We build welding cells for makers of farm and construction machinery frames. We need a travelling gantry with an inverted six-axis welding arm, so that one arm can weld long frames from above.

1. Volume is 40 a year. Aim for €45,000 each without cabinet and welding set, and at most €40,000 of one-off tooling in all.
2. The arm carries a 12 kg torch set (120 N), its centre of mass up to 100 mm beyond the flange.
3. Reach is at least 1.25 m from the arm's first axis to the wrist centre. The flange must get down to 1.2 m above the floor.
4. Travel is at least 2.3 m, at 0.8 m/s or more.
5. Positioners stand in front. The arm's first axis must lie at least 0.75 m ahead of anything of the gantry's on the floor.
6. The flange returns to a taught point within ±0.2 mm.
7. Apart from the arm's sweep: 4.4 m long and 3.7 m high at most, with feet no deeper than 1.3 m. The floor is concrete and takes M24 anchors.
8. No single lift on site may exceed 1 t.
9. Torches need a 75 h7 spigot with a recess 57 H7 x 4.5 deep, and four M5 and two 6 H7 holes on a 67 mm circle. Their 26 mm hose must pass through the wrist.
10. Our cabinet stands apart, takes 400 V three-phase and holds 200 V servo drives. Its leads must plug in.
11. The hall has spatter and grinding dust, 5 to 40 °C, and two shifts.
12. Every axis must hold when power fails. A carriage that runs into its end at full speed must be caught. EN ISO 10218-1 applies.
13. We are steel fabricators with a machine shop. Our longest mill stroke is 2 m, and our deburring tumbler takes plates up to 300 mm long.

---

**What the torch asks of the frame**

The worst static pose is the arm stretched level. I estimate 15 kg for the upper arm, 18 for the elbow with its drives and 11 for forearm and wrist. The shoulder then needs (15 × 0.32 + 18 × 0.78 + 11 × 1.21 + 12 × 1.52) × 9.81 = about 495 N m. The elbow needs (18 × 0.14 + 11 × 0.57 + 12 × 0.88) × 9.81 = about 190 N m. About 400 kg travels along the beam. For the frame, ±0.2 mm makes stiffness the issue, not strength.

**Putting the arm ahead of its own feet**

An arm hung straight under the beam has its first axis in the plane of the columns, so item 5 fails. A portal that straddles the work needs feet at least 0.75 m away on both sides. That makes it 1.5 m deep against 1.3 allowed.

I therefore use one beam on two columns, with a boom reaching forward from the carriage. The first axis lies 1,220 mm from the beam's middle and 855 mm ahead of the foot plates.

The boom is a 190 x 280 hollow section, 8 mm thick. Bending at the carriage's front edge is about 2.6 kN m over 570 cm³, or 4.6 MPa. Twist matters more: the arm stretched sideways puts about 535 N m on the boom. Over 950 mm this turns it 0.07 mrad, or 0.1 mm at 1.4 m. An I-section of the same outline and thickness is several hundred times softer in pure torsion.

**A beam that can be lifted alone**

The beam is a welded box, 500 x 400 with 10 mm walls and six diaphragms. With the boom's overhang, about 3.4 kN m twists it by 0.04 mrad at mid-span, or 0.05 mm at the first axis.

A frame welded in one piece would break the 1 t lift limit. The beam weighs about 850 kg before its rails go on, so it bolts to each column cap with eight M20 screws and two dowels. The columns are 250 x 350 tube. With stiff corners, the drive's rated 1,400 N sways them 0.03 mm. With hinged heads it would be four times that, so gussets brace the caps. Sloping braces behind the columns take the forward pull.

**Rails on seats our mill can reach**

Plate welded into a 3.65 m box isn't flat enough for profile rails. Flat bars are welded on in 1,200 mm lengths and then milled. A 2 m stroke finishes one length and still reaches its neighbour to clock on it.

Two size 35 rails lie on top. A third on the front face carries a bracket under the boom. Each rail has two blocks. Ignoring the third rail, each rear block is pulled up by about 3.2 kN against a rating of 49.5 kN.

A 1.5 kW servo turns a 30-tooth module 2 pinion through 10:1. Its 4.8 N m gives 4.8 × 10 / 0.030 = 1,600 N, or about 1,400 N after losses. Through the gearbox the motor's 1.75 kg rotor, 59 mm thick, resists like another ½ × 1.75 × 0.0295² × (10 / 0.030)² = 85 kg. The carriage therefore gains 1,400 / 485 = 2.9 m/s² towards 0.94 m/s.

**Catching the carriage**

At full speed with rated push the energy is ½ × 400 × 0.94² + 1,400 × 0.05 = 247 J. The rotor's 85 kg add 38 J, which makes 285 J. An M33 absorber with 50 mm stroke takes 330 J. Cams over the last 180 mm cut the permitted speed to 0.1 m/s, and buffers stand 10 mm beyond the absorbers' stroke.

Bellows over the track would have to fold into the 128 mm left between the carriage and the cover's end when the absorber is pressed in. Flat covers on spring rollers need no such pack.

**Six joints on bought reducers**

- J1 needs to swing inertia, not lift weight. Its main bearings take 1,850 N m of tilt against about 535. The reducer is hollow, so the harness runs down the middle and the motor sits beside it, driving through a 3:1 gear pair. A motor on the axis would force the cables outside.
- J2 gives 7.2 × 101 × 0.8 = 580 N m against 495.
- J3 gives 2.4 × 108 × 0.8 = 207 N m, rated 205, against 190. This is the tightest joint.
- J4 and J5 see 12 × 9.81 × 0.175 = 21 N m from the torch, against 38 and 26.5.
- J6 has 14 N m, which alone would hold the torch's mass up to 119 mm off the axis. Its torque also loads J5 through the mitre gears, so J5 allows only (26.5 − 20.6) / (12 × 9.81) = 0.05 m. Whether the torch sets keep within that has to be checked.

The hose enters behind the elbow, passes J4 in a 30 mm conduit and leaves through a 38 mm passage in the flange. This hollow wrist puts both wrist motors in the forearm, on hypoid gears. J5 therefore also turns J6, and the controller corrects for it.

**What forty a year pays for**

Moulds and dies would use up the tooling money on a few parts. Frame parts are laser-cut S235 plate, sawn tube and flat bar. Plates up to 300 mm are tumbled. The longer ones, down to the cover bar, chain post and tray arms, have their open edges ground, because an edge left sharp can cut a fitter. The cable tray's two outer ends are still sharp and must be ground too.

The arm's large bodies are sand castings. Base, gear case and turret are ductile iron, because weight there loads no lifting joint. Upper arm, elbow and forearm are A356. In iron the upper arm alone would reach about 40 kg and take J2 to some 570 N m, which uses up its margin. The wrist's housings are milled 6061, and the motor covers are sintered nylon.

**Cables**

The cabinet's leads plug into a box behind the left column. From there, cables run through a tray and a chain of 300 mm bend radius into the boom. The harness unplugs in the arm's base, passes J1 and follows the upper arm on three clips to a plug at the elbow.

**Order of assembly and service**

Columns are anchored first, then the beam, rails and carriage follow. Plate, boom and arm plate are 1,665 mm long together, so their seats are faced in one clamping. The wrist is built on the bench, and the finished arm goes up under its plate on four M16 screws. Grease ports, a base panel and a round lid over the encoder battery open from outside.

**Check against the brief**

1. Cost and tooling: not costed. Parts and the six castings' patterns must be priced against €45,000 and €40,000 before release. Sand castings, printed covers and welded plate serve both.
2. Payload 12 kg: not shown. J3 has only 15 N m spare, or 7%, on estimated masses, so these must be worked out from the model. Above 205 N m J3 needs a stronger servo.
3. Reach: met, 1,422 mm. Lowest flange: met, 1,081 mm.
4. Travel: met, 2,908 mm. Speed: met, 0.8 m/s or more over the middle 2,328 mm, at up to 0.94 m/s. At each end the cams limit it to 0.1 m/s for 180 mm and the carriage needs another 110 mm to reach 0.8 m/s, so a travel of 2,588 mm would leave only 2,008. The right-hand buffer therefore stands 1,680 mm from the beam's middle, as the left-hand one does. The 400 kg are an estimate; up to about 450 kg the 2,300 mm are kept.
5. First axis ahead of the feet: met, 855 mm.
6. Repeatability: to be tested.
7. Size: met, about 4,200 long with the carriage at its right-hand end, where the cable chain stands out furthest, and 3,315 high, with feet 1,150 deep. Ten M24 anchors hold each foot.
8. Lifts: met, about 850 kg.
9. Torch flange: met, drawn with 75 h7 spigot, recess 57 H7 x 4.5, four M5 and two 6 H7 holes on 67 mm. Hose: met on size, 26 mm in a bore of 30 at the narrowest; how it bends at the ends of J5's range is to be tested.
10. Cabinet plugs: met, two keyed sockets with 40 A contacts against 39 A at J2's peak.
11. Dust and heat: missed to the right of the carriage, otherwise to be tested. The covers protect only the track left of the carriage. To its right, the rails rely on the blocks' wipers, so that side needs roll-up covers too. Their end frame has to be worked out: at the right-hand end the carriage plate overhangs the beam by 34 mm, and with cover bar, roller, overrun and screw tips the frame must stand at least 34 + 8 + 60 + 60 + 13 = 175 mm beyond the beam. Two shifts: the life of reducers, wrist gears and harness is still to be calculated from the duty cycle.
12. Holding: every servo has a spring-applied brake; to be tested. End stop: met, 285 J against the absorber's 330 J. At the motor's 4,000 N peak it would be 415 J, so the drive is limited to its rated 1,400 N. The limit holds over the whole travel, because a carriage that arrives at full speed has already missed its cams: 177 + 38 + 1,400 × 0.05 = 285 J. EN ISO 10218-1: to be tested.
13. Mill: met, 1,665 mm in one clamping against 2,000. Deburring: missed at the cable tray's outer ends until they are ground.

Other trade-offs remain. Caps and pads aren't faced, so the beam is levelled at the anchors. With J2 well forward, the forearm can fold back into the boom's post, so the controller must keep that zone forbidden; its limits aren't defined yet. Thick bosses on the 8 mm walls of upper arm and elbow are cast against chills in the mould.

The covers to the right of the carriage and the ground ends of the cable tray aren't in the model yet, and must be before release.

design.py (build123d, millimetres) builds the pieces and their assembly, and ends with product, the parts list, where each made piece names the folder of its shop programs. Part 1 of 5:

FILE: design.py
"""Travelling gantry with an inverted six-axis welding arm."""
import math
from bisect import bisect
from collections import defaultdict, namedtuple
from functools import cache
from itertools import accumulate

from build123d import *


UP, DOWN, RIGHT, LEFT, BACK, FRONT = (Vector(v) for v in [(0, 0, 1), (0, 0, -1), (1, 0, 0), (-1, 0, 0), (0, 1, 0), (0, -1, 0)])
ON, UNDER = (Align.CENTER, Align.CENTER, Align.MIN), (Align.CENTER, Align.CENTER, Align.MAX)
SIDES = (-1, 1)

# Metric screws: coarse pitch, clearance hole, ISO 4762 head, counterbore. Socket screws are 12.9; all go in with medium thread locker, which also seals them
PITCH = {3: 0.5, 4: 0.7, 5: 0.8, 6: 1, 8: 1.25, 10: 1.5, 12: 1.75, 16: 2, 20: 2.5}
CLEARANCE = {3: 3.4, 4: 4.5, 5: 5.5, 6: 6.6, 8: 9, 10: 11, 12: 13.5, 16: 17.5, 20: 22}
HEAD = {3: 5.5, 4: 7, 5: 8.5, 6: 10, 8: 13, 10: 16, 12: 18, 16: 24}
COUNTERBORE = {3: 6, 4: 8, 5: 10, 6: 11, 8: 14, 10: 18, 12: 20}
SLIP, PRESS, LIGHT_PRESS, LEAD_IN = 0.04, 0.06, 0.01, 0.5  # off a pilot; on a pressed tube; in a small hub or bearing seat; chamfer of a seat
PIN_PRESS = 0.04  # off the seat of a bought stop pin
GLAND_PITCH, SWITCH_PITCH, GEAR_EDGE = 1.5, 1, 0.3
THIN_CORD, THIN_RECESS, CORD, GROOVE = 1.5, (4, 1.2), 2, (2.8, 1.5)  # O-rings, squeezed 20% in a recess round a pilot and 25% in a groove
STOCK, DRAFT = 3, 1.5  # of the sand castings
FACING = 2  # stock on the weldments' seats
EDGE_BREAK = 0.5  # on the open cut edges of plates that are too long to tumble
DIAMOND_LAND, DIAMOND_FLANK, DIAMOND_PLAY = 0.25, 30, 0.02  # head of a diamond pin: lands as a share of its diameter, lean of its flats, play in its hole
DIAMOND_PRESS = 0.02  # on its shank, p6 in H7
NIP = 0.3  # a clamped bearing stands proud of its seat by more than its width varies
PORT, PORT_PITCH, PORT_L, PORT_WAY, MARK_D = 8, 1, 8, 5, 2  # grease ports for DIN 906 plugs; zero marks

# Columns
COLUMN_X, COLUMN_W, COLUMN_D, COLUMN_H = 1575, 250, 350, 2455
COLUMN_WALL = 10
TUBE_R = 8  # corner of the hollow sections
BASE_W, BASE_FRONT, BASE_REAR, BASE_T = 480, -365, 785, 25
ANCHOR_D, ANCHOR_X, ANCHOR_YS = 26, 190, (-310, 15, 350, 545, 730)  # for M24 floor anchors
BRACE_W, BRACE_D, BRACE_WALL, BRACE_LEAN, BRACE_Y = 100, 150, 8, 17, 645
BRACE_L = (BRACE_Y - COLUMN_D / 2) / math.sin(math.radians(BRACE_LEAN))
GUSSET_T, GUSSET_X, GUSSET_Y = 12, 92, 150
# A gusset: length of its foot, height of its back, width at the top, height at the toe
FOOT_GUSSET, TOE_GUSSET = (110, 290, 16, 14), (135, 150, 10, 10)
HEAD_GUSSET, OUTER_GUSSET, INNER_GUSSET = (100, 420, 20, 60), (130, 210, 24, 20), (355, 220, 30, 25)
SHACKLE_D, SHACKLE_AT = 45, (85, 100)
CAP_L, CAP_W, CAP_T, CAP_X = 770, 570, 20, 1460
CAP_BOLT_XS, CAP_BOLT_Y, CAP_DOWEL_X, DOWEL_D = (-335, -115, 115, 335), 215, 335, 12
VENT_D, COLUMN_EARTH_Z, BEAM_EARTH_Z, CARRIAGE_EARTH_X, EARTH_GLAND_X, LUG = 60, 2340, 2610, 250, 62, (22, 5.6, 1)
CAP_Z = BASE_T + COLUMN_H

# Beam and track
BEAM_L, BEAM_W, BEAM_H = 3650, 500, 400
BEAM_T, DIAPHRAGM_T, DIAPHRAGMS, DIAPHRAGM_HOLE, DIAPHRAGM_SNIPE = 10, 8, 6, 200, 25
END_SLOT, END_SLOT_Z = (110, 10), 100
BEAM_Z = CAP_Z + 2 * CAP_T
BEAM_TOP = BEAM_Z + BEAM_H
SEAT_L = 1200  # three lengths to a rail
SEAT_T, SEAT_BAR, SEAT_W = 10, 15, 90
RAIL_L, RAIL_W, RAIL_H, RAIL_WAIST, RAIL_PITCH, RAIL_SINK = 3600, 34, 29, 25, 80, 12  # size 35 profile rail
RAIL_Y, SIDE_RAIL_Z = (BEAM_W - SEAT_W) / 2, BEAM_TOP - 85
REAR_RAIL_Y = RAIL_Y - 10  # its blocks' screws stay clear of the rear gussets' welds
BLOCK_L, BLOCK_STEEL, BLOCK_W, BLOCK_BODY, BLOCK_H, BLOCK_GAP, BLOCK_FLANGE, BLOCK_PITCH = 112, 80, 100, 68, 48, 7.5, 18, (62, 82)
RACK_W, RACK_MODULE, RACK_PITCH_Y, RACK_SCREW_PITCH, RACK_SCREW_Y = 24, 2, -70, 150, 8
RACK_Y, RACK_SEAT_Y = RACK_PITCH_Y + RACK_MODULE - RACK_W, SEAT_W - RAIL_Y
BUFFER_D, BUFFER_CORE, BUFFER_H, BUFFER_XS, BUFFER_GAP = 50, 24, 15, (-1680, 1680), 10  # second stops, beyond the shock absorbers' stroke
CAM, END_ZONE = (190, 35, 20), 180  # from full speed the brake alone stops the carriage in 110, after 50 of delay
TRACK_STOP, TRACK_STOP_T = (100, 36, 40, 12), 25
TRACK_Z = BEAM_TOP + SEAT_T

# Carriage, from the middle of the boom on top of the plate
CARRIAGE_X, PLATE_LEFT, PLATE_RIGHT, PLATE_W, PLATE_T = 1125, -300, 405, 540, 20
CARRIAGE_Z = TRACK_Z + BLOCK_H + PLATE_T
TOP_BLOCK_XS, SIDE_BLOCK_X = (-205, 225), 85
BOOM_W, BOOM_H, BOOM_WALL, BOOM_REACH, POST_D, POST_H = 190, 280, 8, 1220, 300, 302
BOOM_FRONT, BOOM_REAR = POST_D / 2 - BOOM_REACH, PLATE_W / 2 - BOOM_WALL
LIFT_POINT_Y, POST_LIFT_POINT_Y = 145, 55
FRONT_GUSSET, REAR_GUSSET, FRONT_GUSSET_Y, RIB = (157, 250, 58, 35), (157, 245, 15, 12), -192, (38, 75, 8, 8)
ARM_PLATE, ARM_PLATE_HOLE, ARM_RIB_Y, ARM_BOLTS = (320, 350, 25 - FACING), 150, 85, 260
SHELF_W, SHELF_FRONT, SHELF_T, SHELF_RIB_Y, SHELF_BOLT_X, SHELF_BOLT_YS = 340, -650, 15 - FACING, -440, 120, (-610, -490, -370)
APRON_W, APRON_H, APRON_RIB, APRON_RIB_X, APRON_RIB_HOLE = 400, 195, (300, 170, 25, 20), 145, (145, 50)
APRON_Y = -(BEAM_W / 2 + SEAT_T + BLOCK_H)
PINION_TEETH, FELT_TEETH, FELT_X, PINION_BORE, FELT_PORT, FELT_FLANGE = 30, 18, 137, 32, 42, (46, 84, 4)
GUARD, GUARD_AT, GUARD_OVER_RACK, GUARD_BAR = (202, 102, 50), Vector(210, -49, -PLATE_T), 20, (-30, 24, 5)
PINION_Z = TRACK_Z + 2 - CARRIAGE_Z
DRIVE_AT = Vector(270, RACK_PITCH_Y + RACK_MODULE * PINION_TEETH / 2)
FELT_AT = Vector(FELT_X, RACK_PITCH_Y + RACK_MODULE * FELT_TEETH / 2)
GEARBOX_PILOT, GEARBOX_PCD, GEARBOX_H = 130, 172, 129
SWITCHES, LUBRICATOR_AT = [Vector(355, -150), Vector(355, 62)], Vector(355, 160)
SWITCH_L, SWITCH_LEAD_AT = 40, Vector(205, 70)  # the switches' faces pass 3 over the cams and 23 over the seats
LEADS, BOOM_LEADS, LEAD_HOLE = (5, 12, 16, 10, 5), [(66, 70), (66, 110), (30, 110), (-10, 110)], 24  # switches, X servo, arm power, arm signals, earth
SWITCH_GLAND_AT, MOTOR_GLAND_AT = Vector(BOOM_W / 2, 150, 45), Vector(BOOM_W / 2, 170, 95)
# Shock absorbers: 400 kg and the motor's rotor at 0.94 m/s with the drive's rated push make 285 J, or 5.7 kN over the stroke
SHOCK_D, SHOCK_PITCH, SHOCK_BODY, SHOCK_NOSE, SHOCK_REACH, SHOCK_STROKE = 33, 1.5, 108, 27, 108, 50
SHOCK_ROD, SHOCK_HEAD, SHOCK_NUT = 10, (25, 13), (40, 6.5)
SHOCK_DROP, SHOCK_MOUNT, SHOCK_FOOT, SHOCK_SCREWS = 29, (54, 54, 25), (110, 20), 84
SHOCKS = [Vector(x, y, -PLATE_T - SHOCK_DROP) for x, y in ((-150, 80), (-40, 30))]
TRAVEL = [x - s * (BUFFER_D / 2 + BUFFER_GAP + SHOCK_STROKE + SIDE_BLOCK_X + BLOCK_L / 2) - CARRIAGE_X for x, s in zip(BUFFER_XS, SIDES)]

# Cable chain, tray and track cover
CHAIN_R, CHAIN_H, CHAIN_W, CHAIN_CHEEK, CHAIN_SLAT, CHAIN_GAP, CHAIN_LINKS = 300, 56, 185, 12, 5, 14, 13
CHAIN_AT = Vector(1745, 290, 2984)  # centre of the loop, on the near cheek
CHAIN_UPPER, CHAIN_LOWER, CHAIN_FOOT, CHAIN_ANCHOR = 300, 1540, 62, (80, 11.8, 40)
TRAY_L, TRAY_W, TRAY_H, TRAY_T, TRAY_RIGHT = 1130, 215, 50, 3, 1910
TRAY_XS = [TRAY_RIGHT - (k + 0.5) * TRAY_L for k in range(3)]
TRAY_Y, TRAY_Z = CHAIN_AT.Y + CHAIN_W / 2, CHAIN_AT.Z - CHAIN_R - CHAIN_H / 2 - TRAY_T
BRACKET_T, BRACKET_R = 8, 12
TRAY_ARM_XS, TRAY_ARM_W, TRAY_ARM_L, TRAY_ARM_H = (-1300, TRAY_RIGHT - 2 * TRAY_L, TRAY_RIGHT - TRAY_L, 1455), 80, 235, 110
CHAIN_POST_X, CHAIN_POST_FOOT, CHAIN_POST_KNEE, CHAIN_POST_RIB = CHAIN_AT.X - CHAIN_UPPER, 35, 155, 75
CHAIN_POST_H = CHAIN_AT.Z + CHAIN_R - CHAIN_H / 2 - CARRIAGE_Z + PLATE_T
LANE_YS = [CHAIN_AT.Y + CHAIN_CHEEK + 10 + 16 * lane for lane in range(len(LEADS))]
LANE_R, LANE_DOWN_X = CHAIN_R + 6, CHAIN_POST_X - 14
RELIEF, RELIEF_FOOT, RELIEF_SCREWS, RELIEF_Z = (20, 112, 28), (56, 10), 40, CARRIAGE_Z + 34  # the cables' clamps
RELIEF_Y = PLATE_W / 2 + BRACKET_T
COVER_LEFT, COVER_FRONT, COVER_REAR, COVER_TOP, COVER_SKIRT, COVER_T = -1940, -312, 258, 3032, 225, 0.5
COVER_RIGHT = CARRIAGE_X + PLATE_LEFT - BRACKET_T
COVER_STRIP, COVER_SLIT, COVER_END_T, COVER_BAR_YS = (3, 32), 6, 12, (-210, -70, 70, 210)
ROLLER, ROLLER_R, ROLLER_CHEEK, ROLLER_LIP = 60, 8, 3, 2  # cases of the spring rollers
STANDOFF_D, STANDOFF_YS, STANDOFF_ZS, WIDE_WASHER, COVER_WASHER = 20, (-80, 200), (2710, 2810), (8.4, 24, 0, 2), (6.4, 18, 0, 1.6)
SUPPLY_BOX, SUPPLY_BOX_Z, SUPPLY_SCREWS = (150, 70, 200), 2000, (126, 256)

# Arm: base to shoulder, shoulder offset, upper arm, elbow offset, forearm, wrist centre to flange
J2_DROP, J2_OUT, UPPER_ARM, J4_DROP, FOREARM, FLANGE_OUT = 450, 75, 640, 195, 680, 75
J1_RANGE, J2_RANGE, J3_RANGE = [-170, 170], [-90, 155], [-86, 169]

Servo = namedtuple("Servo", "frame flange pilot pcd screw screws shaft shaft_l key stator brake encoder nose")
X_SERVO = Servo(118, 8, 95, 131, 6, 4, 22, 45, 6, 122, 38, 8, 3)
J1_SERVO = Servo(80, 8, 70, 90, 6, 4, 16, 42, 5, 112, 35, 22, 3)
J2_SERVO = Servo(130, 12, 110, 145, 8, 4, 22, 50, 6, 105, 35, 23, 5)
J3_SERVO = Servo(80, 8, 70, 90, 5, 4, 19, 35, 6, 92, 33, 20, 3)
J4_SERVO = Servo(60, 7, 50, 70, 4, 4, 11, 30, 4, 60, 30, 16, 3)
WRIST_SERVO = Servo(40, 5, 30, 46, 4, 2, 8, 22, 0, 68, 30, 14, 2.5)
NOSE_GAP, SOCKET, POWER_SOCKET = 0.5, (12, 14, 18), (20, 22, 26)
# A hollow reducer: its cable tube, and the input end of its centre gear
Hollow = namedtuple("Hollow", "tube bore length nose pcd screw flange")
J1_HOLLOW, J4_HOLLOW = Hollow(40, 36, 125, 48, 60, 5, 72), Hollow(48, 45, 100, 56, 67, 4, 76)
Reducer = namedtuple("Reducer", "outside flange spigot depth output case_pcd case_screw case_screws pcd screw grip input hollow")
J1_REDUCER = Reducer(180, 29, 140, 24, 125, 161, 8, 8, 96, 10, 45, 54, J1_HOLLOW)
J2_REDUCER = Reducer(180, 27, 140, 30, 125, 161, 8, 12, 88, 12, 47, 34, None)
J3_REDUCER = Reducer(140, 28, 105, 26, 94, 124, 6, 12, 52, 10, 45, 30, None)
J4_REDUCER = Reducer(150, 21, 122, 24, 112, 136, 6, 8, 90, 6, 38, 62, J4_HOLLOW)
JOINT_GAP, REGISTER, CASE_GRIP, CASE_LID = 2, 3, 14, 3  # case to link; pilot of the output; flange under a case screw; input end of the case
INPUT_PROUD, TUBE_PLAY, TUBE_GRIP, FACE_RING = 6, 2, 18, 9  # the last: an output less the bore of its O-ring

# Arm base, from the mounting face
FOOT_W, FOOT_T, BOX_W, BOX_H, BOX_R = 296, 20, 260, 200, 38
BOX_ROOM, BOX_CORNER, BOX_POST_H, BOX_BOLTS = 232, 50, 35, 204
PANEL_TOP, PANEL_H, PANEL_WS, PANEL_T = -66, 134, (252, 232), 10
WINDOW, PANEL_SCREWS = (130, 76), (160, 52)
PANEL_Z = PANEL_TOP - PANEL_H / 2
DECK_W, DECK_T, DECK_WEB, BOWL_H = 248, 15, 20, 73
BOWL = [(120, -DECK_T), (112, -48), (93, -BOWL_H - STOCK)]
J1_MODULE, J1_PINION_TEETH, J1_WHEEL_TEETH, J1_FACE, J1_HUB = 1.5, 22, 66, 14, (28, 14)
J1_MOTOR_X = -J1_MODULE * (J1_PINION_TEETH + J1_WHEEL_TEETH) / 2
GEAR_ROOM, PINION_ROOM, J1_SEAL, J1_MOTOR_RING, DECK_SINK = 110, 40, (52, 7), 43, 19
DECK_DOWEL, DECK_DOWEL_AT = (8, 20), Vector(114, 84)
J1_PORT_AT, J1_PORT_DIP, J1_PORT_TURNS = Vector(114, 0, -44), 15, (-55, 125)
J1_PIN, J1_PIN_DROP, J1_PIN_REACH = (16, 45), 14, 107  # the turret's stop pin
DOG_R, DOG_W, DOG_TIP, DOG_T, DOG_TOP, DOG_PAST, DOG_SCREWS = 94, 52, 6, 12, 45, 4, (28, 59)  # the stop that it meets
POD_Z, POD_R, POD_TOP, POD_H, POD_NOSE, POD_MOUTH, LID_T = -228, 102, 158, 47, 60, 104, 4
SHELL = 3  # wall of the printed covers
BOARD, BOARD_SCREWS, BOARD_PLUG_XS, BOARD_Y, BOARD_LIFT = (56, 30, 1.6), 48, (-15, 14), -25, 11
CELL, CELL_Y, CELL_PLAY, POD_FLOOR, POD_LEAD_Y = (36, 18, 17), 20, 0.3, 5, 75

# Turret, from the J2 axis in the arm's middle plane
NECK_R, NECK_LEDGE, BELLY, TURRET_WALL, NECK_PLATE = 84, 98, 50, 10, 28
NECK_TOP = J2_DROP - BOX_H - BOWL_H - J1_REDUCER.flange - JOINT_GAP
J2_SEAT, J2_MOTOR_X, J2_MOUTH, BARREL_R, J2_ROOM = 95, 48, -22, 93, (140, 28)
HOOD = [(-30, -101, 60, -99, 108, (3.2, 2), 0), (20, -101, 75, -99, 108, (3, 2), 0), (60, -100, 96, -99, 104, (2.3, 2), 0), (J2_SEAT + STOCK, -97, 97, -97, 97, (2, 2), 0)]
HOOD_SLANT = 42
J2_WEB, J2_WEB_HOLE = (54, 62), 60
J2_COVER_R, J2_COVER_L, J2_COVER_PCD = 92, 101, 162
TURRET_PLUG_AT, TURRET_GLAND_Z, TURRET_GLAND_TURN, GLAND_FACE = Vector(66, -48, 80), 58, 15, 36
J2_LEAD_D, J2_LEAD_Y, J2_NOTCH = 13, 78, 20  # the notch opens into the motor room, so the lead is laid in with its plug on
STOP_BOSS, STOP_BOSS_X, STOP_BOSS_R = [(7, 0), (96, 0), (93, 114), (10, 114)], 45, 14

# Upper arm, from the J2 axis. Rows: way down, front, rear, inner side, outer side, fullness, parting
ARM_PARTING, ARM_WALL = 138, 8
J2_FACE = J2_SEAT + J2_REDUCER.flange + JOINT_GAP
J3_SEAT = 78
J3_FACE = J3_SEAT + J3_REDUCER.flange + JOINT_GAP
ARM_ROWS = [(*row, 2, ARM_PARTING) for row in [(-88, -88, 88, 127, 172), (50, -85, 88, 127, 188), (115, -56, 104, 126, 197), (220, -10, 128, 113, 200), (340, 12, 142, 107, 199),
                                               (460, 4, 134, 107, 195), (555, -36, 100, 111, 186), (605, -63, 77, 112, 177), (709, -69, 69, 112, 171)]]
J2_HUB_R, J3_HUB_R, HUB_PLUG_X, HUB_PLUG_FACE = 88, 69, 167, 48
HUB_HOLLOWS = (64, 13), (34, 29)
ARM_BEVELS = (0.26, 0.42), (0.12, 0.45)  # outer and inner edges, as shares of the width and of the height over the parting
CORE_PLUG_D, CORE_PLUGS, CORE_PLUG_X = 45, [(74, -250), (77, -460)], 113
CLIPS = [Vector(169, 11, 20), Vector(197, 76, -190), Vector(188, 72, -512)]
CLIP_W, CLIP_H, CLIP_FOOT, CLIP_OFFSET, HARNESS_D = 20, 26, 8, 34, 16
CLIP_TURNS = (12, 10, -14)

# Stops of J2 and J3: a padded pin in the upper arm meets the ends of a steel arc beside the reducer
Stop = namedtuple("Stop", "seat inside pin_x pin_r pin_turn limits")
J2_STOP, J3_STOP = Stop(J2_SEAT, 92, 128, 107, 270, (-92, 155)), Stop(J3_SEAT, 73, 112, 87, 60, (-88, 171))  # forward, J2 meets its stop before the elbow meets the drop post
ARC_W, ARC_T, ARC_SCREW_TURN, ARC_PAD, ARC_FACE = 24, 15, 18, (40, 82, 12), 220
STOP_PIN, STOP_PAD, STOP_SOCKET = (20, 70), (30, 30), 36

# Elbow, from the J3 axis in the arm's middle plane
J3_MOTOR_X, J3_MOUTH, J3_BARREL_R, J3_ROOM = 36, -12, 74, (88, 12)
J4_SEAT, J4_REAR, J4_HATCH, ELBOW_PARTING = -260, -130, 100, 36
ELBOW_WALL, ELBOW_FLANGE, J4_CORED = 8, 14, 64
WEB_LEAN = 40
WEB_ROWS = [(*row, 4, ELBOW_PARTING) for row in [(-5, -68, 66, 20, 74), (45, -90, 62, 24, 73), (96, -104, 36, 25, 71), (142, -97, 23, 24, 70), (185, -80, 24, 14, 72), (235, -66, 30, 0, 74)]]
CHEST_X, CHEST_WINDOW, CHEST_WINDOW_AT = -114, (78, 68), (-196, -170)
# The J4 housing. Rows: x, front, rear, bottom, top, fullness above and below, widest line
CHEST_ROWS = [(*row, (3, 5), -172) for row in [(CHEST_X - STOCK, -250, -136, -228, -102), (-85, -259, -130, -250, -94), (-50, -269, -126, -271, -86), (0, -272, -124, -280, -80),
                                               (ELBOW_PARTING, -273, -123, -282, -78), (48, -272, -124, -280, -80), (62, -269, -126, -268, -93), (80, -257, -131, -243, -124), (92, -228, -148, -220, -150)]]
BELT_PITCH, BELT_W, BELT_T, BELT_TEETH, J4_PULLEY_TEETH, J4_MOTOR_TEETH, PULLEY_W = 5, 15, 1.7, 100, 54, 18, 19  # HTD 500-5M
BELT_FREE = BELT_TEETH - (J4_PULLEY_TEETH + J4_MOTOR_TEETH) / 2
BELT_CENTRES = BELT_PITCH / 4 * (BELT_FREE + math.sqrt(BELT_FREE ** 2 - 2 * ((J4_PULLEY_TEETH - J4_MOTOR_TEETH) / math.pi) ** 2))
J4_MOTOR_Y, J4_MOTOR_RISE, J4_PLATE, J4_EAR = -197, 33, (71, 66, 12), (108, 10, -167)
J4_MOTOR_AT = Vector(-round(math.sqrt(BELT_CENTRES ** 2 - J4_MOTOR_RISE ** 2), 1), J4_MOTOR_Y, J4_MOTOR_RISE - J4_DROP)
J3_COVER_ROWS = [(0, -73, 73, -73, 73, 2, 0), (35, -68, 68, -66, 62, 2.8, 0), (75, -66, 66, -60, 54, 4, 0), (106, -65, 65, -58, 50, 5, 0)]
J4_COVER_ROWS = [(78, -198, -60, -220, -66, (6, 3), -160), (135, -198, -60, -230, -70, (6, 3), -160), (195, -195, -60, -233, -86, (6, 3), -160), (252, -186, -60, -226, -112, (5, 3), -160)]
SOCKET_AT, SOCKET_H, J3_GLAND_AT, FEEDER_AT = Vector(68, -156, -76), 24, Vector(-45, -160, -93), Vector(89, -186, -121)
FEEDER_PAD, J3_LEAD_AT, HATCH_D, HATCH_T, HATCH_PCD = (42, 84, 106), Vector(-36, -73, 0), 122, 5, 111
WEB_PLUG_D, WEB_PLUG_AT = 32, Vector(67, -135, -25)
J4_LEAD_AT, J4_NOTCH, BACK_RIB, BACK_RIB_Y, BACK_RIB_ZS = (-176, -141), 20, (8, 60, 2), -118, (-100, -200)

# Forearm and wrist, from the wrist centre
ROOT_Y = FOREARM + J4_SEAT - J4_REDUCER.flange - JOINT_GAP
CUFF_Y, FOREARM_WALL, ROOT_WALL, CUFF_WALL = 133, 5.5, 24, 14
FOREARM_ROWS = [(-STOCK, -72, 90, -73, 73, 2.1, 0), (55, -63, 101, -71, 71, 2.3, 0), (112, -44, 110, -67, 67, 2.7, 0), (186, -10, 116, -60, 60, 3, 0), (ROOT_Y - CUFF_Y + STOCK, 18, 116, -55, 55, 3, 0)]
HOSE_D, HOSE_BOSS, HOSE_Y = 40, 60, 272
CONDUIT_D, CONDUIT_BORE, BUSH_L, BUSH_SOCKET = 32, 30, 14, 8  # it parts the torch hose from the wrist's leads
CONDUIT_L = FOREARM + J4_REAR + HATCH_T - HOSE_Y + STOCK - 2 * (BUSH_L - BUSH_SOCKET) - 0.5
CUFF, CUFF_X, CUFF_T, CUFF_BLEND = (98, 110, 36), 67, 12, 10
MOTOR_WINDOW, MOTOR_WINDOW_X = (58, 86, 6), 72
SIDE_IN, SIDE_OUT, SIDE_H, SIDE_R, SIDE_LID_T = 55, 97, 86, 22, 5
J5_BEARING, J6_BEARING, CROSS_BEARING, PINION_BEARING = (40, 65, 10), (60, 78, 10), (17, 30, 7), (12, 32, 10)
HYPOID_D, HYPOID_ROOM, HYPOID_OFFSET, HYPOID_HEAD, HYPOID_XS = 68, 70, 20.5, 11, (77, 78)
HYPOID_TIP_Y, HYPOID_BEARING_Y, HYPOID_PLAY, HYPOID_WAY = 12, 38, 0.2, 18
PINION_COLLAR, PINION_TAIL, PINION_NUT, PINION_PITCH, SLEEVE_FLANGE, SLEEVE_BORE = (16, 3), 10.8, (22, 4), 1, 4, 26
PINION_SHIM, GEAR_SHIM, J5_GEAR_BACK, J5_GEAR_PILOT, J5_GEAR_WEB = (22, 32, 0, 0.5), (40, 50, 0, 0.3), 60, 2, 3  # the shims set the meshes
CUFF_DOWEL, CUFF_DOWEL_XS, WRIST_PORT_AT, MITRE_PORT_Y = (5, 12), (32, 108.5), Vector(80, -12), -35
RING_R, RING_FRONT, RING_REAR, CHEEK_R, CHEEK_IN, CHEEK_OUT, HUB_T = 50, -64, -22, 44, 22, 44, 6
MITRE_MODULE, MITRE_TEETH, MITRE_FACE, MITRE_ROOM, MITRE_FLOOR = 1.5, 42, 6, 70, 25.5
TOOL_D, TOOL_T, TOOL_RECESS, TOOL_PCD, PASSAGE, SPINDLE_TAIL = 75, 10, (57, 4.5), 67, 38, 42  # hollow-wrist torch flange: 75 h7, 57 H7
J6_GEAR_Y, BODY_FRONT = RING_FRONT + 2 * J6_BEARING[2], RING_FRONT + NIP
CROSS_HEAD_X, CROSS_MITRE_X, CROSS_COLLAR, CROSS_WAY, CROSS_KEY, CROSS_KEY_XS, J6_HYPOID_HUB_X = 26, 29, 21, 22, (5, 12), (35.5, 82.5), 75
LID_BEARING_X, LID_SPIGOT, END_WASHER_T = 89.5, 6, 3
CROSS_END_X = LID_BEARING_X + CROSS_BEARING[2]
TAIL_GROOVE, TAIL_CORD, TAIL_BORE = (41, 23.3, 24.7), 1, 42.7  # the spindle's O-ring is squeezed 15%


# ---------------------------------------------------------------- features

Holes = namedtuple("Holes", "spots way d depth kind through sink pitch runout", defaults=[0, 0])  # way points out of the metal


def clear(spots, way, screw, depth, sunk=0):
    return Holes(spots, way, CLEARANCE[screw], depth, "drill", True, (COUNTERBORE[screw], sunk) if sunk else None)


def countersunk(spots, way, screw, depth):
    return Holes(spots, way, CLEARANCE[screw], depth, "countersink", True, (2.24 * screw, 0))


def tapped(spots, way, screw, depth, through=False, fine=0):
    return Holes(spots, way, screw, depth, "tap", through, None, fine or PITCH[screw])


def plain(spots, way, d, depth, kind="drill", through=True):
    return Holes(spots, way, d, depth, kind, through, None)


def pin_seat(spots, way, d, depth):
    return Holes(spots, way, d - PIN_PRESS, depth, "ream", False, None, runout=1)


def port(at, way, depth):
    """A grease port: the plug's thread, and the way on into the gear room."""
    return [tapped([Vector(at)], way, PORT, PORT_L + 2, fine=PORT_PITCH), plain([Vector(at)], way, PORT_WAY, depth)]


def mark(at, way):
    """One of two marks that meet at a joint's zero. They find the motor's turn, and its encoder the rest."""
    return plain([Vector(at)], way, MARK_D, MARK_D, through=False)


def facing(at, way):
    return Plane(origin=at, x_dir=BACK if abs(way.X) > 0.99 else RIGHT if abs(way.X) < 0.01 else UP, z_dir=way)


def circle(at, way, pcd, count, start=0):
    turns = [math.radians(start + 360 * k / count) for k in range(count)]
    return [facing(at, way).from_local_coords((pcd / 2 * math.cos(t), pcd / 2 * math.sin(t))) for t in turns]


def corners(at, way, wide, high):
    return [facing(at, way).from_local_coords((i * wide / 2, j * high / 2)) for i in SIDES for j in SIDES]


def row(length, pitch, y, z):
    count = round(length / pitch)
    return [Vector((k - (count - 1) / 2) * pitch, y, z) for k in range(count)]


def cutter(*points):
    """What a tool takes away under a face, from its outline (diameter, depth)."""
    return Solid.revolve(Face(Wire.make_polygon([(d / 2, 0, -z) for d, z in [(0, 0), *points, (0, points[-1][1])]])), 360, Axis.Z)


def bore(at, way, d, depth, lead_in=0):
    """A round seat, sunk from a face."""
    add(facing(at, way) * cutter(*[(d + 2 * lead_in, 0)] * (lead_in > 0), (d, lead_in), (d, depth)), mode=Mode.SUBTRACT)


def spot_face(at, way, d, height=15):
    bore(Vector(at) + way * height, way, d, height)


def ring_recess(at, way, pilot):
    bore(at, way, pilot + THIN_RECESS[0], THIN_RECESS[1])


def ring_groove(root, low, high):
    add(turned([(root + 8, low, high)], [(root, low, high)], 0), mode=Mode.SUBTRACT)


def drill(*patterns):
    holes = []
    for h in patterns:
        mouth, tip = [(h.d, 0)], []
        if h.kind == "countersink":
            mouth = [(h.sink[0], 0), (h.d, (h.sink[0] - h.d) / 2)]
        elif h.sink:
            mouth = [(h.sink[0], 0), h.sink, (h.d, h.sink[1])]
        if h.kind == "tap" and not h.through:
            tip = [(h.d - h.pitch, h.depth + k * h.pitch) for k in (0, 2)]
        elif h.runout:
            tip = [(h.d, h.depth + h.runout)]
        elif h.kind == "ream" and not h.through:
            tip = [(h.d - 0.2, h.depth + k) for k in (0, 1)]
        hole = cutter(*mouth, (h.d, h.depth), *tip)
        holes += [facing(spot, h.way) * hole for spot in h.spots]
    if holes:
        add(holes, mode=Mode.SUBTRACT)


def rims(plate, *ways):
    """The outlines of a plate's faces that look these ways."""
    return [edge for way in ways for edge in plate.faces().sort_by(Axis((0, 0, 0), way))[-1].outer_wire().edges()]


def oblong(plane, wide, high, r):
    with BuildSketch(plane) as outline:
        RectangleRounded(wide, high, r)
    return outline.sketch


def drafted(outline, up, down, edge=0):
    """A cast boss that narrows both ways from the plane of its outline."""
    with BuildPart() as boss:
        face = outline.face()
        for amount, way in ((up, face.normal_at()), (down, -face.normal_at())):
            if amount:
                extrude(face if amount == up and way == face.normal_at() else -face, amount=amount, taper=DRAFT)
                if 0 < edge < amount:
                    fillet(boss.faces().sort_by(Axis((0, 0, 0), way))[-1].edges(), edge)
    return boss.part


def contour(steps, inward, edge=LEAD_IN):
    """Points (r, z) along steps (diameter, from, to), every outer corner chamfered."""
    points = []
    for k, (d, z0, z1) in enumerate(steps):
        free = [edge and (j in (-1, len(steps)) or (steps[j][0] - d) * inward > 2 * edge) for j in (k - 1, k + 1)]
        points += [(d / 2 + inward * edge, z0), (d / 2, z0 + edge)] if free[0] else [(d / 2, z0)]
        points += [(d / 2, z1 - edge), (d / 2 + inward * edge, z1)] if free[1] else [(d / 2, z1)]
    return points


def turned(outside, inside=(), edge=LEAD_IN):
    hollow = contour(inside, 1, edge) if inside else [(0, outside[0][1]), (0, outside[-1][2])]
    with BuildPart() as piece:
        with BuildSketch(Plane.XZ):
            Polygon(*contour(outside, -1, edge), *hollow[::-1], align=None)
        revolve(axis=Axis.Z)
    return piece.part


def keyed(d, key, play=0.0, z=0):
    """Section of a shaft with its DIN 6885 key, or with a flat if it has none."""
    with BuildSketch(Plane.XY.offset(z)) as section:
        Circle(d / 2)
        with Locations((d / 2, 0)):
            if key:
                Rectangle(0.8 * key + 4 * play, key)
            else:
                Rectangle(2, d, mode=Mode.SUBTRACT)
    return section.sketch


def involute(module, teeth, backlash=0.08):
    """Outline of a 20 degree spur gear with a tooth on +x."""
    pressure = math.radians(20)
    pitch, unroll = module * teeth / 2, lambda a: math.tan(a) - a
    base, root, tip = pitch * math.cos(pressure), pitch - 1.25 * module, pitch + module
    half = lambda r: (math.pi * module / 2 - backlash) / (2 * pitch) + unroll(pressure) - unroll(math.acos(min(base / r, 1)))
    at = lambda r, k, side: Vector(r, 0).rotate(Axis.Z, 360 * k / teeth + side * math.degrees(half(r)))
    low, edges = max(base, root), []
    for k in range(teeth):
        for side in SIDES:
            edges.append(Edge.make_three_point_arc(at(low, k, side), at((low + tip) / 2, k, side), at(tip, k, side)))
            if low > root:
                edges.append(Edge.make_line(at(root, k, side), at(low, k, side)))
        edges += [Edge.make_line(at(tip, k, -1), at(tip, k, 1)), Edge.make_line(at(root, k, 1), at(root, k + 1, -1))]
    return Face(Wire(edges))


# ---------------------------------------------------------------- sculpted bodies

def section(x, y0, y1, z0, z1, n, mid, slope, side):
    """The outline across X at x: y0 to y1 wide at height mid, z0 to z1 high. n: 2 an ellipse, 3 full, 6 nearly square; (above, below) if they differ. Both halves lean in from mid by slope, the draft."""
    y, half, edges = (y0 + y1) / 2, (y1 - y0) / 2, []
    for high, power in zip((z1 - mid, z0 - mid), n if isinstance(n, tuple) else (n, n)):
        if abs(high) < 1e-6:
            edges.append(Edge.make_line((x, y1, mid), (x, y0, mid)))
            continue
        lean = min(slope * abs(high), 0.6 * half)
        turns = [k * math.pi / 400 for k in range(401)]
        rise = [abs(math.sin(t)) ** (2 / power) if 0 < k < 400 else 0 for k, t in enumerate(turns)]
        fine = [Vector(x, y + (half - lean * r) * math.copysign(abs(math.cos(t)) ** (2 / power), math.cos(t)), mid + high * r) for t, r in zip(turns, rise)]
        run = [0, *accumulate((b - a).length for a, b in zip(fine, fine[1:]))]
        spots = [(bisect(run, s := run[-1] * k / 12) - 1, s) for k in range(1, 12)]
        points = [fine[0], *(fine[i] + (fine[i + 1] - fine[i]) * ((s - run[i]) / (run[i + 1] - run[i])) for i, s in spots), fine[-1]]
        ways = [Vector(0, -lean, way * high).normalized() * (run[-1] / 12) for way in (1, -1)]
        edges.append(Edge.make_spline(points, ways, parameters=list(range(13)), scale=False))
    return Wire([edges[side < 0], Edge.make_line((x, y0, mid), (x, y1, mid))] if side else edges)


def rounded(s, depth, how):
    """Rows that close the end s over depth: a "dome", a barrel about "y" or "z" (which narrows at its tip, for draft), or "flat" with an edge of that radius."""
    x, y0, y1, z0, z1, n, mid = s
    y, out = (y0 + y1) / 2, []
    for f in (0.12, 0.2, 0.3, 0.4, 0.5, 0.6, 0.7, 0.8, 0.87, 0.93, 0.97, 0.99, 1):
        fy, fz = {"dome": (f, f), "y": (1, f), "z": (f, 1 - (1 - f) ** 4 * 1.3), "flat": (1, 1)}[how]
        edge = abs(depth) * (1 - f) * (how == "flat")
        out.append((x + depth * (1 - math.sqrt(1 - f * f)), y + (y0 - y) * fy + edge, y + (y1 - y) * fy - edge, mid + (z0 - mid) * fz + edge, mid + (z1 - mid) * fz - edge, n, mid))
    return out


def even(rows):
    """Rows at even steps, on curves that pass through the given ones and never overshoot them: a loft through uneven sections bulges."""
    flat = [(*r[:5], *(r[5] if isinstance(r[5], tuple) else (r[5], r[5])), r[6]) for r in rows]
    steps = [math.hypot(b[0] - a[0], max(abs(v - u) for u, v in zip(a[1:5], b[1:5]))) for a, b in zip(flat, flat[1:])]
    rates = [[(v - u) / h for u, v in zip(a, b)] for a, b, h in zip(flat, flat[1:], steps)]
    slopes = [rates[0], *([2 * p * q / (p + q) if p * q > 0 else 0 for p, q in zip(a, b)] for a, b in zip(rates, rates[1:])), rates[-1]]
    out, count = [], min(max(round(sum(steps) / 15), 20), 40)
    for i in range(count):
        s, k = i * sum(steps) / (count - 1), 0
        while k < len(steps) - 1 and s > steps[k]:
            s, k = s - steps[k], k + 1
        t, h = s / steps[k], steps[k]
        r = [(1 + 2 * t) * (1 - t) ** 2 * a + t * (1 - t) ** 2 * h * p + t * t * (3 - 2 * t) * b + t * t * (t - 1) * h * q for a, b, p, q in zip(flat[k], flat[k + 1], slopes[k], slopes[k + 1])]
        out.append((*r[:5], (r[5], r[6]), r[7]))
    return out


def laid(rows, wall, start, end, past):
    rows = [(*r[:5], r[5] if len(r) > 5 else 2.5, r[6] if len(r) > 6 else (r[3] + r[4]) / 2) for r in rows]
    if wall:
        slope = lambda k, i: (rows[min(k + 1, len(rows) - 1)][i] - rows[max(k - 1, 0)][i]) / (rows[min(k + 1, len(rows) - 1)][0] - rows[max(k - 1, 0)][0])
        rows = [(r[0], *(r[i] + wall * math.hypot(1, slope(k, i)) * (1 if i % 2 else -1) for i in range(1, 5)), *r[5:]) for k, r in enumerate(rows)]
    for way, how in ((1, start), (-1, end)):
        first, rest = (rows[0], rows[1:]) if way > 0 else (rows[-1], rows[-2::-1])
        first = (first[0] + way * (wall if how else -past * bool(wall)), *first[1:])
        rows = ((rounded(first, way * max(how[0] - wall, 1), how[1]) if how else [first]) + rest)[::way]
    return even(rows)


def body(rows, wall=0.0, start=None, end=None, side=0, past=1.0, draft=1.5, at=Plane.XY):
    """A smooth solid along X through rows (x, y0, y1, z0, z1, n, mid); n and mid may be left off; mid = z0 (a flat bottom) is for solid bodies with square or dome ends only.
    start, end: (depth, "dome", "y", "z" or "flat") closes that end inside the first or last x, round or with an edge radius, and the next row lies further in than depth; None cuts it square and leaves it open.
    With wall: the room inside, which runs past an open end. side: 1 or -1 gives only what lies above or below mid; a room then reaches 1 past it, so that a half shell is the one less the other. at: where X, Y and Z lie."""
    rows = [(*r[:6], r[6] - side * bool(wall)) for r in laid(rows, wall, start, end, past)]
    near = [(rows[max(k - 1, 0)], rows[min(k + 1, len(rows) - 1)]) for k in range(len(rows))]
    steep = [min(math.hypot(1, max(abs(b[1] - a[1]), abs(b[2] - a[2])) / (b[0] - a[0])), 4) for a, b in near]
    return Solid.make_loft([at * section(*r, math.tan(math.radians(draft)) * s, side) for r, s in zip(rows, steep)])


def bevelled_body(rows, wall, start, end, at):
    """As body, with flat sides that lean in from the parting and a broad bevel along each edge."""
    def cut(x, y0, y1, z0, z1, _, mid):
        halves = []
        for high, (wide, deep) in zip((z1 - mid, z0 - mid), ARM_BEVELS):
            lean, bevel, knee = 0.025 * (y1 - y0), wide * (y1 - y0), mid + (1 - deep) * high
            halves.append([(y0 + lean, knee), (y0 + bevel, mid + high), (y1 - bevel, mid + high), (y1 - lean, knee)])
        spots = [Vector(x, *spot) for spot in [(y0, mid), *halves[0], (y1, mid), *halves[1][::-1]]]
        ends = [(b + (a - b).normalized() * r, b, b + (c - b).normalized() * r) for a, b, c in zip(spots[-1:] + spots, spots, spots[1:] + spots[:1])
                for r in [0.11 * abs((z1 if b.Z > mid else z0) - mid) * (b.Z != mid)]]
        edges = [Edge.make_bezier(*corner) for corner in ends if corner[0] != corner[2]]
        return Wire(edges + [Edge.make_line(a[2], b[0]) for a, b in zip(ends, ends[1:] + ends[:1])])
    return Solid.make_loft([at * cut(*row) for row in laid(rows, wall, start, end, 0)])


# ---------------------------------------------------------------- columns and beam

def make_base_plate():
    with BuildPart() as plate:
        with BuildSketch():
            with Locations((0, (BASE_FRONT + BASE_REAR) / 2)):
                Rectangle(BASE_W, BASE_REAR - BASE_FRONT)
            with Locations(*[(s * ANCHOR_X, y) for s in SIDES for y in ANCHOR_YS], (0, BRACE_Y)):  # the last vents the brace
                Circle(ANCHOR_D / 2, mode=Mode.SUBTRACT)
        extrude(amount=BASE_T)
        chamfer(rims(plate, UP), EDGE_BREAK)
    return plate.part


def hollow_section(plane, wide, high, wall):
    with BuildSketch(plane) as tube:
        RectangleRounded(wide, high, TUBE_R)
        Rectangle(wide - 2 * wall, high - 2 * wall, mode=Mode.SUBTRACT)
    return tube.sketch


COLUMN_HOLES = [tapped(corners((0, COLUMN_D / 2, SUPPLY_BOX_Z - BASE_T), BACK, *SUPPLY_SCREWS), BACK, 6, COLUMN_WALL, True),
                tapped([Vector(0, COLUMN_D / 2, COLUMN_EARTH_Z - BASE_T)], BACK, 6, COLUMN_WALL, True)]


def make_column():
    with BuildPart() as column:
        extrude(hollow_section(Plane.XY, COLUMN_W, COLUMN_D, COLUMN_WALL), amount=COLUMN_H)
        drill(*COLUMN_HOLES)
    return column.part


def make_brace():
    with BuildPart() as brace:
        extrude(hollow_section(Plane.YZ.offset(-BRACE_D), BRACE_D, BRACE_W, BRACE_WALL), amount=BRACE_L + 4 * BRACE_D)
        split(bisect_by=Plane((0, 0, 0), z_dir=RIGHT.rotate(Axis.Z, BRACE_LEAN)))
        split(bisect_by=Plane((BRACE_L, 0, 0), z_dir=BACK.rotate(Axis.Z, BRACE_LEAN)))
    return brace.part


def gusset(foot, back, top, toe, hole=None, thick=GUSSET_T, broken=False):
    with BuildPart() as plate:
        with BuildSketch():
            Polygon((0, 0), (foot, 0), (foot, toe), (top, back), (0, back), align=None)
            if hole:
                with Locations(hole):
                    Circle(SHACKLE_D / 2, mode=Mode.SUBTRACT)
        extrude(amount=thick / 2, both=True)
        if broken:  # foot and back are welded, and stay square
            chamfer([edge for edge in rims(plate, UP, DOWN) if min(edge.center().X, edge.center().Y) > EDGE_BREAK], EDGE_BREAK)
    return plate.part


def make_foot_gusset():
    return gusset(*FOOT_GUSSET)


def make_toe_gusset():
    return gusset(*TOE_GUSSET)


def make_head_gusset():
    return gusset(*HEAD_GUSSET, broken=True)


def make_outer_gusset():
    return gusset(*OUTER_GUSSET)


def make_inner_gusset():
    return gusset(*INNER_GUSSET, SHACKLE_AT, broken=True)


CAP_BOLTS = [Vector(x, s * CAP_BOLT_Y) for x in CAP_BOLT_XS for s in SIDES]
CAP_DOWELS = plain([Vector(s * CAP_DOWEL_X, 0) for s in SIDES], DOWN, DOWEL_D, CAP_T, "ream")
CAP_HOLES = [clear(CAP_BOLTS, DOWN, 20, CAP_T), CAP_DOWELS]
PAD_HOLES = [tapped(CAP_BOLTS, DOWN, 20, CAP_T, True), CAP_DOWELS]


def slab(length, width, thickness, holes=(), opening=0, broken=()):
    with BuildPart() as plate:
        with BuildSketch():
            Rectangle(length, width)
            if opening:
                Circle(opening / 2, mode=Mode.SUBTRACT)
        extrude(amount=thickness)
        if broken:
            chamfer(rims(plate, *broken), EDGE_BREAK)
        drill(*holes)
    return plate.part


def make_cap_plate():
    return slab(CAP_L, CAP_W, CAP_T, CAP_HOLES, VENT_D, broken=[DOWN])


def make_beam_pad():
    return slab(CAP_L, CAP_W, CAP_T, PAD_HOLES, VENT_D, broken=[UP])


def make_beam_floor():
    bolt_tips = clear([spot + Vector(s * CAP_X, 0) for s in SIDES for spot in CAP_BOLTS], DOWN, 20, BEAM_T)
    return slab(BEAM_L - 2 * BEAM_T, BEAM_W, BEAM_T, [bolt_tips], broken=[DOWN])


def make_beam_deck():
    return slab(BEAM_L - 2 * BEAM_T, BEAM_W, BEAM_T, broken=[UP])


def make_front_web():
    return slab(BEAM_L - 2 * BEAM_T, BEAM_H - 2 * BEAM_T, BEAM_T)


TRAY_ARM_HOLES = clear([Vector(s * TRAY_ARM_W / 4, BRACKET_T, 30 - TRAY_ARM_H) for s in SIDES], BACK, 8, BRACKET_T)
BEAM_EARTH_XS = (-COLUMN_X, COLUMN_X, EARTH_GLAND_X - COLUMN_X)
REAR_WEB_HOLES = [tapped([Vector(x + spot.X, TRAY_Z + spot.Z - BEAM_Z - BEAM_H / 2) for x in TRAY_ARM_XS for spot in TRAY_ARM_HOLES.spots], DOWN, 8, BEAM_T, True),
                  tapped([Vector(x, BEAM_EARTH_Z - BEAM_Z - BEAM_H / 2) for x in BEAM_EARTH_XS], DOWN, 6, BEAM_T, True)]


def make_rear_web():
    return slab(BEAM_L - 2 * BEAM_T, BEAM_H - 2 * BEAM_T, BEAM_T, REAR_WEB_HOLES)


def make_diaphragm():
    with BuildPart() as plate:
        with BuildSketch() as outline:
            Rectangle(BEAM_W - 2 * BEAM_T, BEAM_H - 2 * BEAM_T)
            chamfer(outline.vertices(), DIAPHRAGM_SNIPE)
            Circle(DIAPHRAGM_HOLE / 2, mode=Mode.SUBTRACT)
        extrude(amount=DIAPHRAGM_T / 2, both=True)
    return plate.part

def make_end_plate(holes=(), outside=UP):
    with BuildPart() as plate:
        with BuildSketch():
            Rectangle(BEAM_W, BEAM_H)
            with Locations(*[(0, s * END_SLOT_Z) for s in SIDES]):
                SlotOverall(*END_SLOT, rotation=90, mode=Mode.SUBTRACT)
        extrude(amount=BEAM_T)
        chamfer(rims(plate, outside), EDGE_BREAK)
        drill(*holes)
    return plate.part


STANDOFFS = [Vector(-BEAM_L / 2, y, z) for y in STANDOFF_YS for z in STANDOFF_ZS]
TAIL_PLATE_HOLES = [tapped([Vector(spot.Y, spot.Z - BEAM_Z - BEAM_H / 2) for spot in STANDOFFS], DOWN, 8, BEAM_T, True)]


def make_tail_plate():
    return make_end_plate(TAIL_PLATE_HOLES, DOWN)


RAIL_SEAT_HOLES = [tapped(row(SEAT_L, RAIL_PITCH, 0, SEAT_T), UP, 8, SEAT_T, True)]
RACK_SEAT_HOLES = [tapped(row(SEAT_L, RACK_SCREW_PITCH, RACK_Y + RACK_SCREW_Y - RACK_SEAT_Y, SEAT_T), UP, 6, SEAT_T, True)]


def seat(shoulder, side, holes):
    """A flat bar; the land that is left standing on one side is the datum shoulder."""
    with BuildPart() as bar:
        with BuildSketch(Plane.YZ):
            Rectangle(SEAT_W, SEAT_T, align=(Align.CENTER, Align.MIN))
            with Locations(((shoulder + side * SEAT_W / 2) / 2, SEAT_BAR / 2)):
                Rectangle(SEAT_W / 2 - side * shoulder, SEAT_BAR)
        extrude(amount=SEAT_L / 2, both=True)
        drill(*holes)
    return bar.part


def make_rail_seat():
    return seat(RAIL_W / 2, 1, RAIL_SEAT_HOLES)


def make_rack_seat():
    return seat(RACK_Y - RACK_SEAT_Y, -1, RACK_SEAT_HOLES)


def make_switch_cam():
    return slab(*CAM)


def make_track_stop():
    return gusset(*TRACK_STOP, thick=TRACK_STOP_T)


# ---------------------------------------------------------------- track

def rail_section(play=0.0):
    w, waist, h = RAIL_W / 2 + play, RAIL_WAIST / 2 + play, RAIL_H
    half = [(w, 0), (w, 0.45 * h), (waist, 0.58 * h), (waist, 0.68 * h), (w, 0.8 * h), (w, h + play)]
    with BuildSketch(Plane.YZ) as profile:
        Polygon(*half, *[(-y, z) for y, z in half[::-1]], align=None)
    return profile.sketch


RAIL_HOLES = clear(row(RAIL_L, RAIL_PITCH, 0, RAIL_H), UP, 8, RAIL_H, RAIL_SINK)
BLOCK_HOLES = tapped(corners((0, 0, BLOCK_H), UP, *BLOCK_PITCH), UP, 10, BLOCK_FLANGE, True)
RACK_HOLES = clear(row(RAIL_L, RACK_SCREW_PITCH, RACK_SCREW_Y, RACK_W), UP, 6, RACK_W, 7)
BUFFER_HOLE = clear([Vector(0, 0, BUFFER_H)], UP, 8, BUFFER_H + RAIL_SINK, 8)


def make_rail():
    with BuildPart() as rail:
        extrude(rail_section(), amount=RAIL_L / 2, both=True)
        drill(RAIL_HOLES)
    return rail.part


def make_guide_block():
    with BuildPart() as block:
        with Locations((0, 0, BLOCK_H)):
            Box(BLOCK_STEEL, BLOCK_BODY, BLOCK_H - BLOCK_GAP, align=UNDER)
            Box(BLOCK_STEEL, BLOCK_W, BLOCK_FLANGE, align=UNDER)
        with Locations((0, 0, BLOCK_GAP)):  # end caps with their wipers
            Box(BLOCK_L, BLOCK_BODY - 2, BLOCK_H - BLOCK_GAP - 2, align=ON)
        extrude(rail_section(0.15), amount=BLOCK_L, both=True, mode=Mode.SUBTRACT)
        drill(BLOCK_HOLES)
    return block.part


def make_rack():
    teeth, flank = round(RAIL_L / (math.pi * RACK_MODULE)), math.tan(math.radians(20))
    step, line = RAIL_L / teeth, RACK_W - RACK_MODULE
    tooth = [(s * (step / 4 - h * RACK_MODULE * flank), line + h * RACK_MODULE) for s, h in ((1, -1.25), (1, 1), (-1, 1), (-1, -1.25))]
    edge = [(RAIL_L / 2 - (k + 0.5) * step + x, y) for k in range(teeth) for x, y in tooth]
    outline = Face(Wire.make_polygon([(-RAIL_L / 2, 0), (RAIL_L / 2, 0), (RAIL_L / 2, edge[0][1]), *edge, (-RAIL_L / 2, edge[0][1])]))
    with BuildPart() as rack:
        extrude(outline, amount=RACK_W, dir=UP)
        drill(RACK_HOLES)
    return rack.part


def make_buffer():
    return turned([(BUFFER_D, 0, BUFFER_H)], [(BUFFER_CORE, 0, BUFFER_H)], 1.5)


def make_buffer_core():
    """Its spigot sits in the rail's counterbore and takes the blow off the screw."""
    with BuildPart() as core:
        add(turned([(COUNTERBORE[8] - 0.1, 1 - RAIL_SINK, 0), (BUFFER_CORE, 0, BUFFER_H)]))
        drill(BUFFER_HOLE)
    return core.part


# ---------------------------------------------------------------- carriage and boom

TOP_BLOCKS = [Vector(x, y) for y in (-RAIL_Y, REAR_RAIL_Y) for x in TOP_BLOCK_XS]
SHOCK_MOUNTS = [at - RIGHT * s * SHOCK_MOUNT[2] / 2 for at, s in zip(SHOCKS, SIDES)]
SHOCK_MOUNT_HOLES = [clear([Vector(s * SHOCK_SCREWS / 2, SHOCK_DROP - SHOCK_FOOT[1]) for s in SIDES], FRONT, 10, SHOCK_FOOT[1]),
                     tapped([UP * SHOCK_MOUNT[2] / 2], UP, SHOCK_D, SHOCK_MOUNT[2], True, SHOCK_PITCH)]
CHAIN_POST_HOLES = clear([Vector(x, BRACKET_T, PLATE_T / 2) for x in (-15, 15, 45)], BACK, 8, BRACKET_T)
FELT_SCREWS = [Vector(0, s * (FELT_FLANGE[1] / 2 - 10)) for s in SIDES]
GUARD_HOLES = clear([Vector(GUARD_BAR[0], s * GUARD[1] / 3, -GUARD_BAR[2]) for s in SIDES], DOWN, 5, GUARD_BAR[2])
PLATE_HOLES = dict(
    blocks=clear([spot for at in TOP_BLOCKS for spot in corners(at, UP, *BLOCK_PITCH)], UP, 10, PLATE_T, 10),
    gearbox=tapped(circle(DRIVE_AT, UP, GEARBOX_PCD, 4, 45), UP, 10, PLATE_T, True),
    grease=tapped([LUBRICATOR_AT], UP, 10, PLATE_T, True),
    felt=tapped([FELT_AT + spot for spot in FELT_SCREWS], UP, 6, 12),
    guard=tapped([GUARD_AT + Vector(spot.X, spot.Y) for spot in GUARD_HOLES.spots], DOWN, 5, 11),
    earth=tapped([Vector(CARRIAGE_EARTH_X, PLATE_W / 2, -PLATE_T / 2)], BACK, 6, 12),
    switches=tapped(SWITCHES, UP, 18, PLATE_T, True, SWITCH_PITCH),
    lead=tapped([SWITCH_LEAD_AT], UP, 12, PLATE_T, True, GLAND_PITCH),
    shocks=tapped([at + Vector(0, s * SHOCK_SCREWS / 2, SHOCK_DROP) for at in SHOCK_MOUNTS for s in SIDES], DOWN, 10, PLATE_T, True),
    cover=tapped([Vector(PLATE_LEFT, y, -PLATE_T / 2) for y in COVER_BAR_YS], LEFT, 6, 14),
    post=tapped([Vector(CHAIN_POST_X - CARRIAGE_X + spot.X, PLATE_W / 2, -PLATE_T / 2) for spot in CHAIN_POST_HOLES.spots], BACK, 8, 16))


def make_carriage_plate():
    with BuildPart() as plate:
        with BuildSketch():
            with Locations(((PLATE_LEFT + PLATE_RIGHT) / 2, 0)):
                Rectangle(PLATE_RIGHT - PLATE_LEFT, PLATE_W)
        extrude(amount=-PLATE_T)
        chamfer(rims(plate, UP, DOWN), EDGE_BREAK)
        bore(DRIVE_AT, UP, GEARBOX_PILOT, PLATE_T, LEAD_IN)
        bore(FELT_AT, UP, FELT_PORT, PLATE_T, LEAD_IN)
        drill(*PLATE_HOLES.values())
    return plate.part


def make_shock_mount():
    wide, high, thick = SHOCK_MOUNT
    with BuildPart() as mount:
        with BuildSketch() as outline:
            with Locations((0, SHOCK_DROP)):
                Rectangle(wide, high, align=(Align.CENTER, Align.MAX))
                Rectangle(*SHOCK_FOOT, align=(Align.CENTER, Align.MAX))
            fillet(outline.vertices().filter_by_position(Axis.X, -wide / 2, wide / 2), 4)
        extrude(amount=thick / 2, both=True)
        drill(*SHOCK_MOUNT_HOLES)
    return mount.part


def make_shock_absorber():
    """The threaded cylinder with its lock nut, about the face of its mount."""
    with BuildPart() as cylinder:
        add(turned([(SHOCK_D, SHOCK_NOSE - SHOCK_BODY, 0), (SHOCK_NUT[0], 0, SHOCK_NUT[1]), (SHOCK_D, SHOCK_NUT[1], SHOCK_NOSE)]))
        bore(UP * SHOCK_NOSE, UP, SHOCK_ROD, SHOCK_NOSE + SHOCK_STROKE)
    return cylinder.part


def make_shock_plunger():
    neck = SHOCK_REACH - SHOCK_HEAD[1]
    return turned([(SHOCK_ROD, 0, neck), (SHOCK_HEAD[0], neck, SHOCK_REACH)])


GREASE_INLET = FELT_AT + Vector(0, 9, -PLATE_T - 12)


def make_pinion_guard():
    """A skirt round both pinions, open only for the rack. It stays on: both pinions come out upward."""
    long, wide, high = GUARD
    with BuildPart() as guard:
        extrude(oblong(Plane.XY, long, wide, 12), amount=-high)
        extrude(oblong(Plane.XY, long - 2 * SHELL, wide - 2 * SHELL, 12 - SHELL), amount=-high, mode=Mode.SUBTRACT)
        with Locations((0, RACK_Y + RACK_W + 3 - GUARD_AT.Y, -GUARD_OVER_RACK)):
            Box(long, wide, high, align=(Align.CENTER, Align.MAX, Align.MAX), mode=Mode.SUBTRACT)
        with Locations((GUARD_BAR[0], 0)):
            Box(GUARD_BAR[1], wide - SHELL, GUARD_BAR[2], align=UNDER)
        inlet = GREASE_INLET - GUARD_AT
        drill(GUARD_HOLES, plain([Vector(inlet.X, wide / 2, inlet.Z)], BACK, 8, SHELL))
    return guard.part


BOOM_HOLES = [tapped([Vector(0, LIFT_POINT_Y, BOOM_H / 2)], UP, 12, BOOM_WALL, True),
              *[tapped([at + DOWN * BOOM_H / 2], RIGHT, d, BOOM_WALL, True, GLAND_PITCH) for at, d in ((SWITCH_GLAND_AT, 12), (MOTOR_GLAND_AT, 20))]]
ARM_LEADS = BOOM_LEADS[2:]
POST_HOLES = [plain([Vector(x, POST_D / 2, z + POST_H - BOOM_H) for x, z in ARM_LEADS], BACK, LEAD_HOLE, BOOM_WALL)]  # reached through the arm plate
POST_CAP_HOLES = [tapped([Vector(0, POST_LIFT_POINT_Y, BOOM_WALL)], UP, 12, BOOM_WALL, True)]
ARM_DOWELS = [Vector(s * ARM_BOLTS / 2, 0) for s in SIDES]
ARM_PLATE_HOLES = [clear(corners((0, 0, ARM_PLATE[2]), UP, ARM_BOLTS, ARM_BOLTS), UP, 16, ARM_PLATE[2]), plain(ARM_DOWELS, DOWN, DOWEL_D, ARM_PLATE[2], "ream")]


def make_boom():
    with BuildPart() as boom:
        extrude(hollow_section(Plane.XZ.offset(-BOOM_REAR), BOOM_W, BOOM_H, BOOM_WALL), amount=BOOM_REAR - BOOM_FRONT)
        drill(*BOOM_HOLES)
    return boom.part


def make_boom_cap():
    return slab(BOOM_W, BOOM_H, BOOM_WALL, [plain([Vector(x, z - BOOM_H / 2) for x, z in BOOM_LEADS], DOWN, LEAD_HOLE, BOOM_WALL)])


def make_drop_post():
    with BuildPart() as post:
        extrude(hollow_section(Plane.XY, BOOM_W, POST_D, BOOM_WALL), amount=POST_H - BOOM_WALL)
        drill(*POST_HOLES)
    return post.part


def make_post_cap():
    return slab(BOOM_W, POST_D, BOOM_WALL, POST_CAP_HOLES)


def make_arm_plate():
    return slab(*ARM_PLATE, ARM_PLATE_HOLES, ARM_PLATE_HOLE, broken=[UP, DOWN])


def make_front_gusset():
    return gusset(*FRONT_GUSSET)


def make_rear_gusset():
    return gusset(*REAR_GUSSET)


def make_rib():
    return gusset(*RIB)


def make_apron_rib():
    return gusset(*APRON_RIB, APRON_RIB_HOLE)


SHELF_L, SHELF_Y = APRON_Y - SHELF_FRONT, (APRON_Y + SHELF_FRONT) / 2
SHELF_BOLTS = [Vector(s * SHELF_BOLT_X, y - SHELF_Y, SHELF_T) for s in SIDES for y in SHELF_BOLT_YS]
BOOM_PAD_HOLES, SHELF_HOLES = [clear(SHELF_BOLTS, UP, 10, SHELF_T)], [tapped(SHELF_BOLTS, UP, 10, SHELF_T, True)]
APRON_Z = -2 * SHELF_T - APRON_H / 2
APRON_HOLES = [clear([spot for s in SIDES for spot in corners((s * SIDE_BLOCK_X, SIDE_RAIL_Z - CARRIAGE_Z - APRON_Z, PLATE_T), UP, *BLOCK_PITCH)], UP, 10, PLATE_T, 10)]
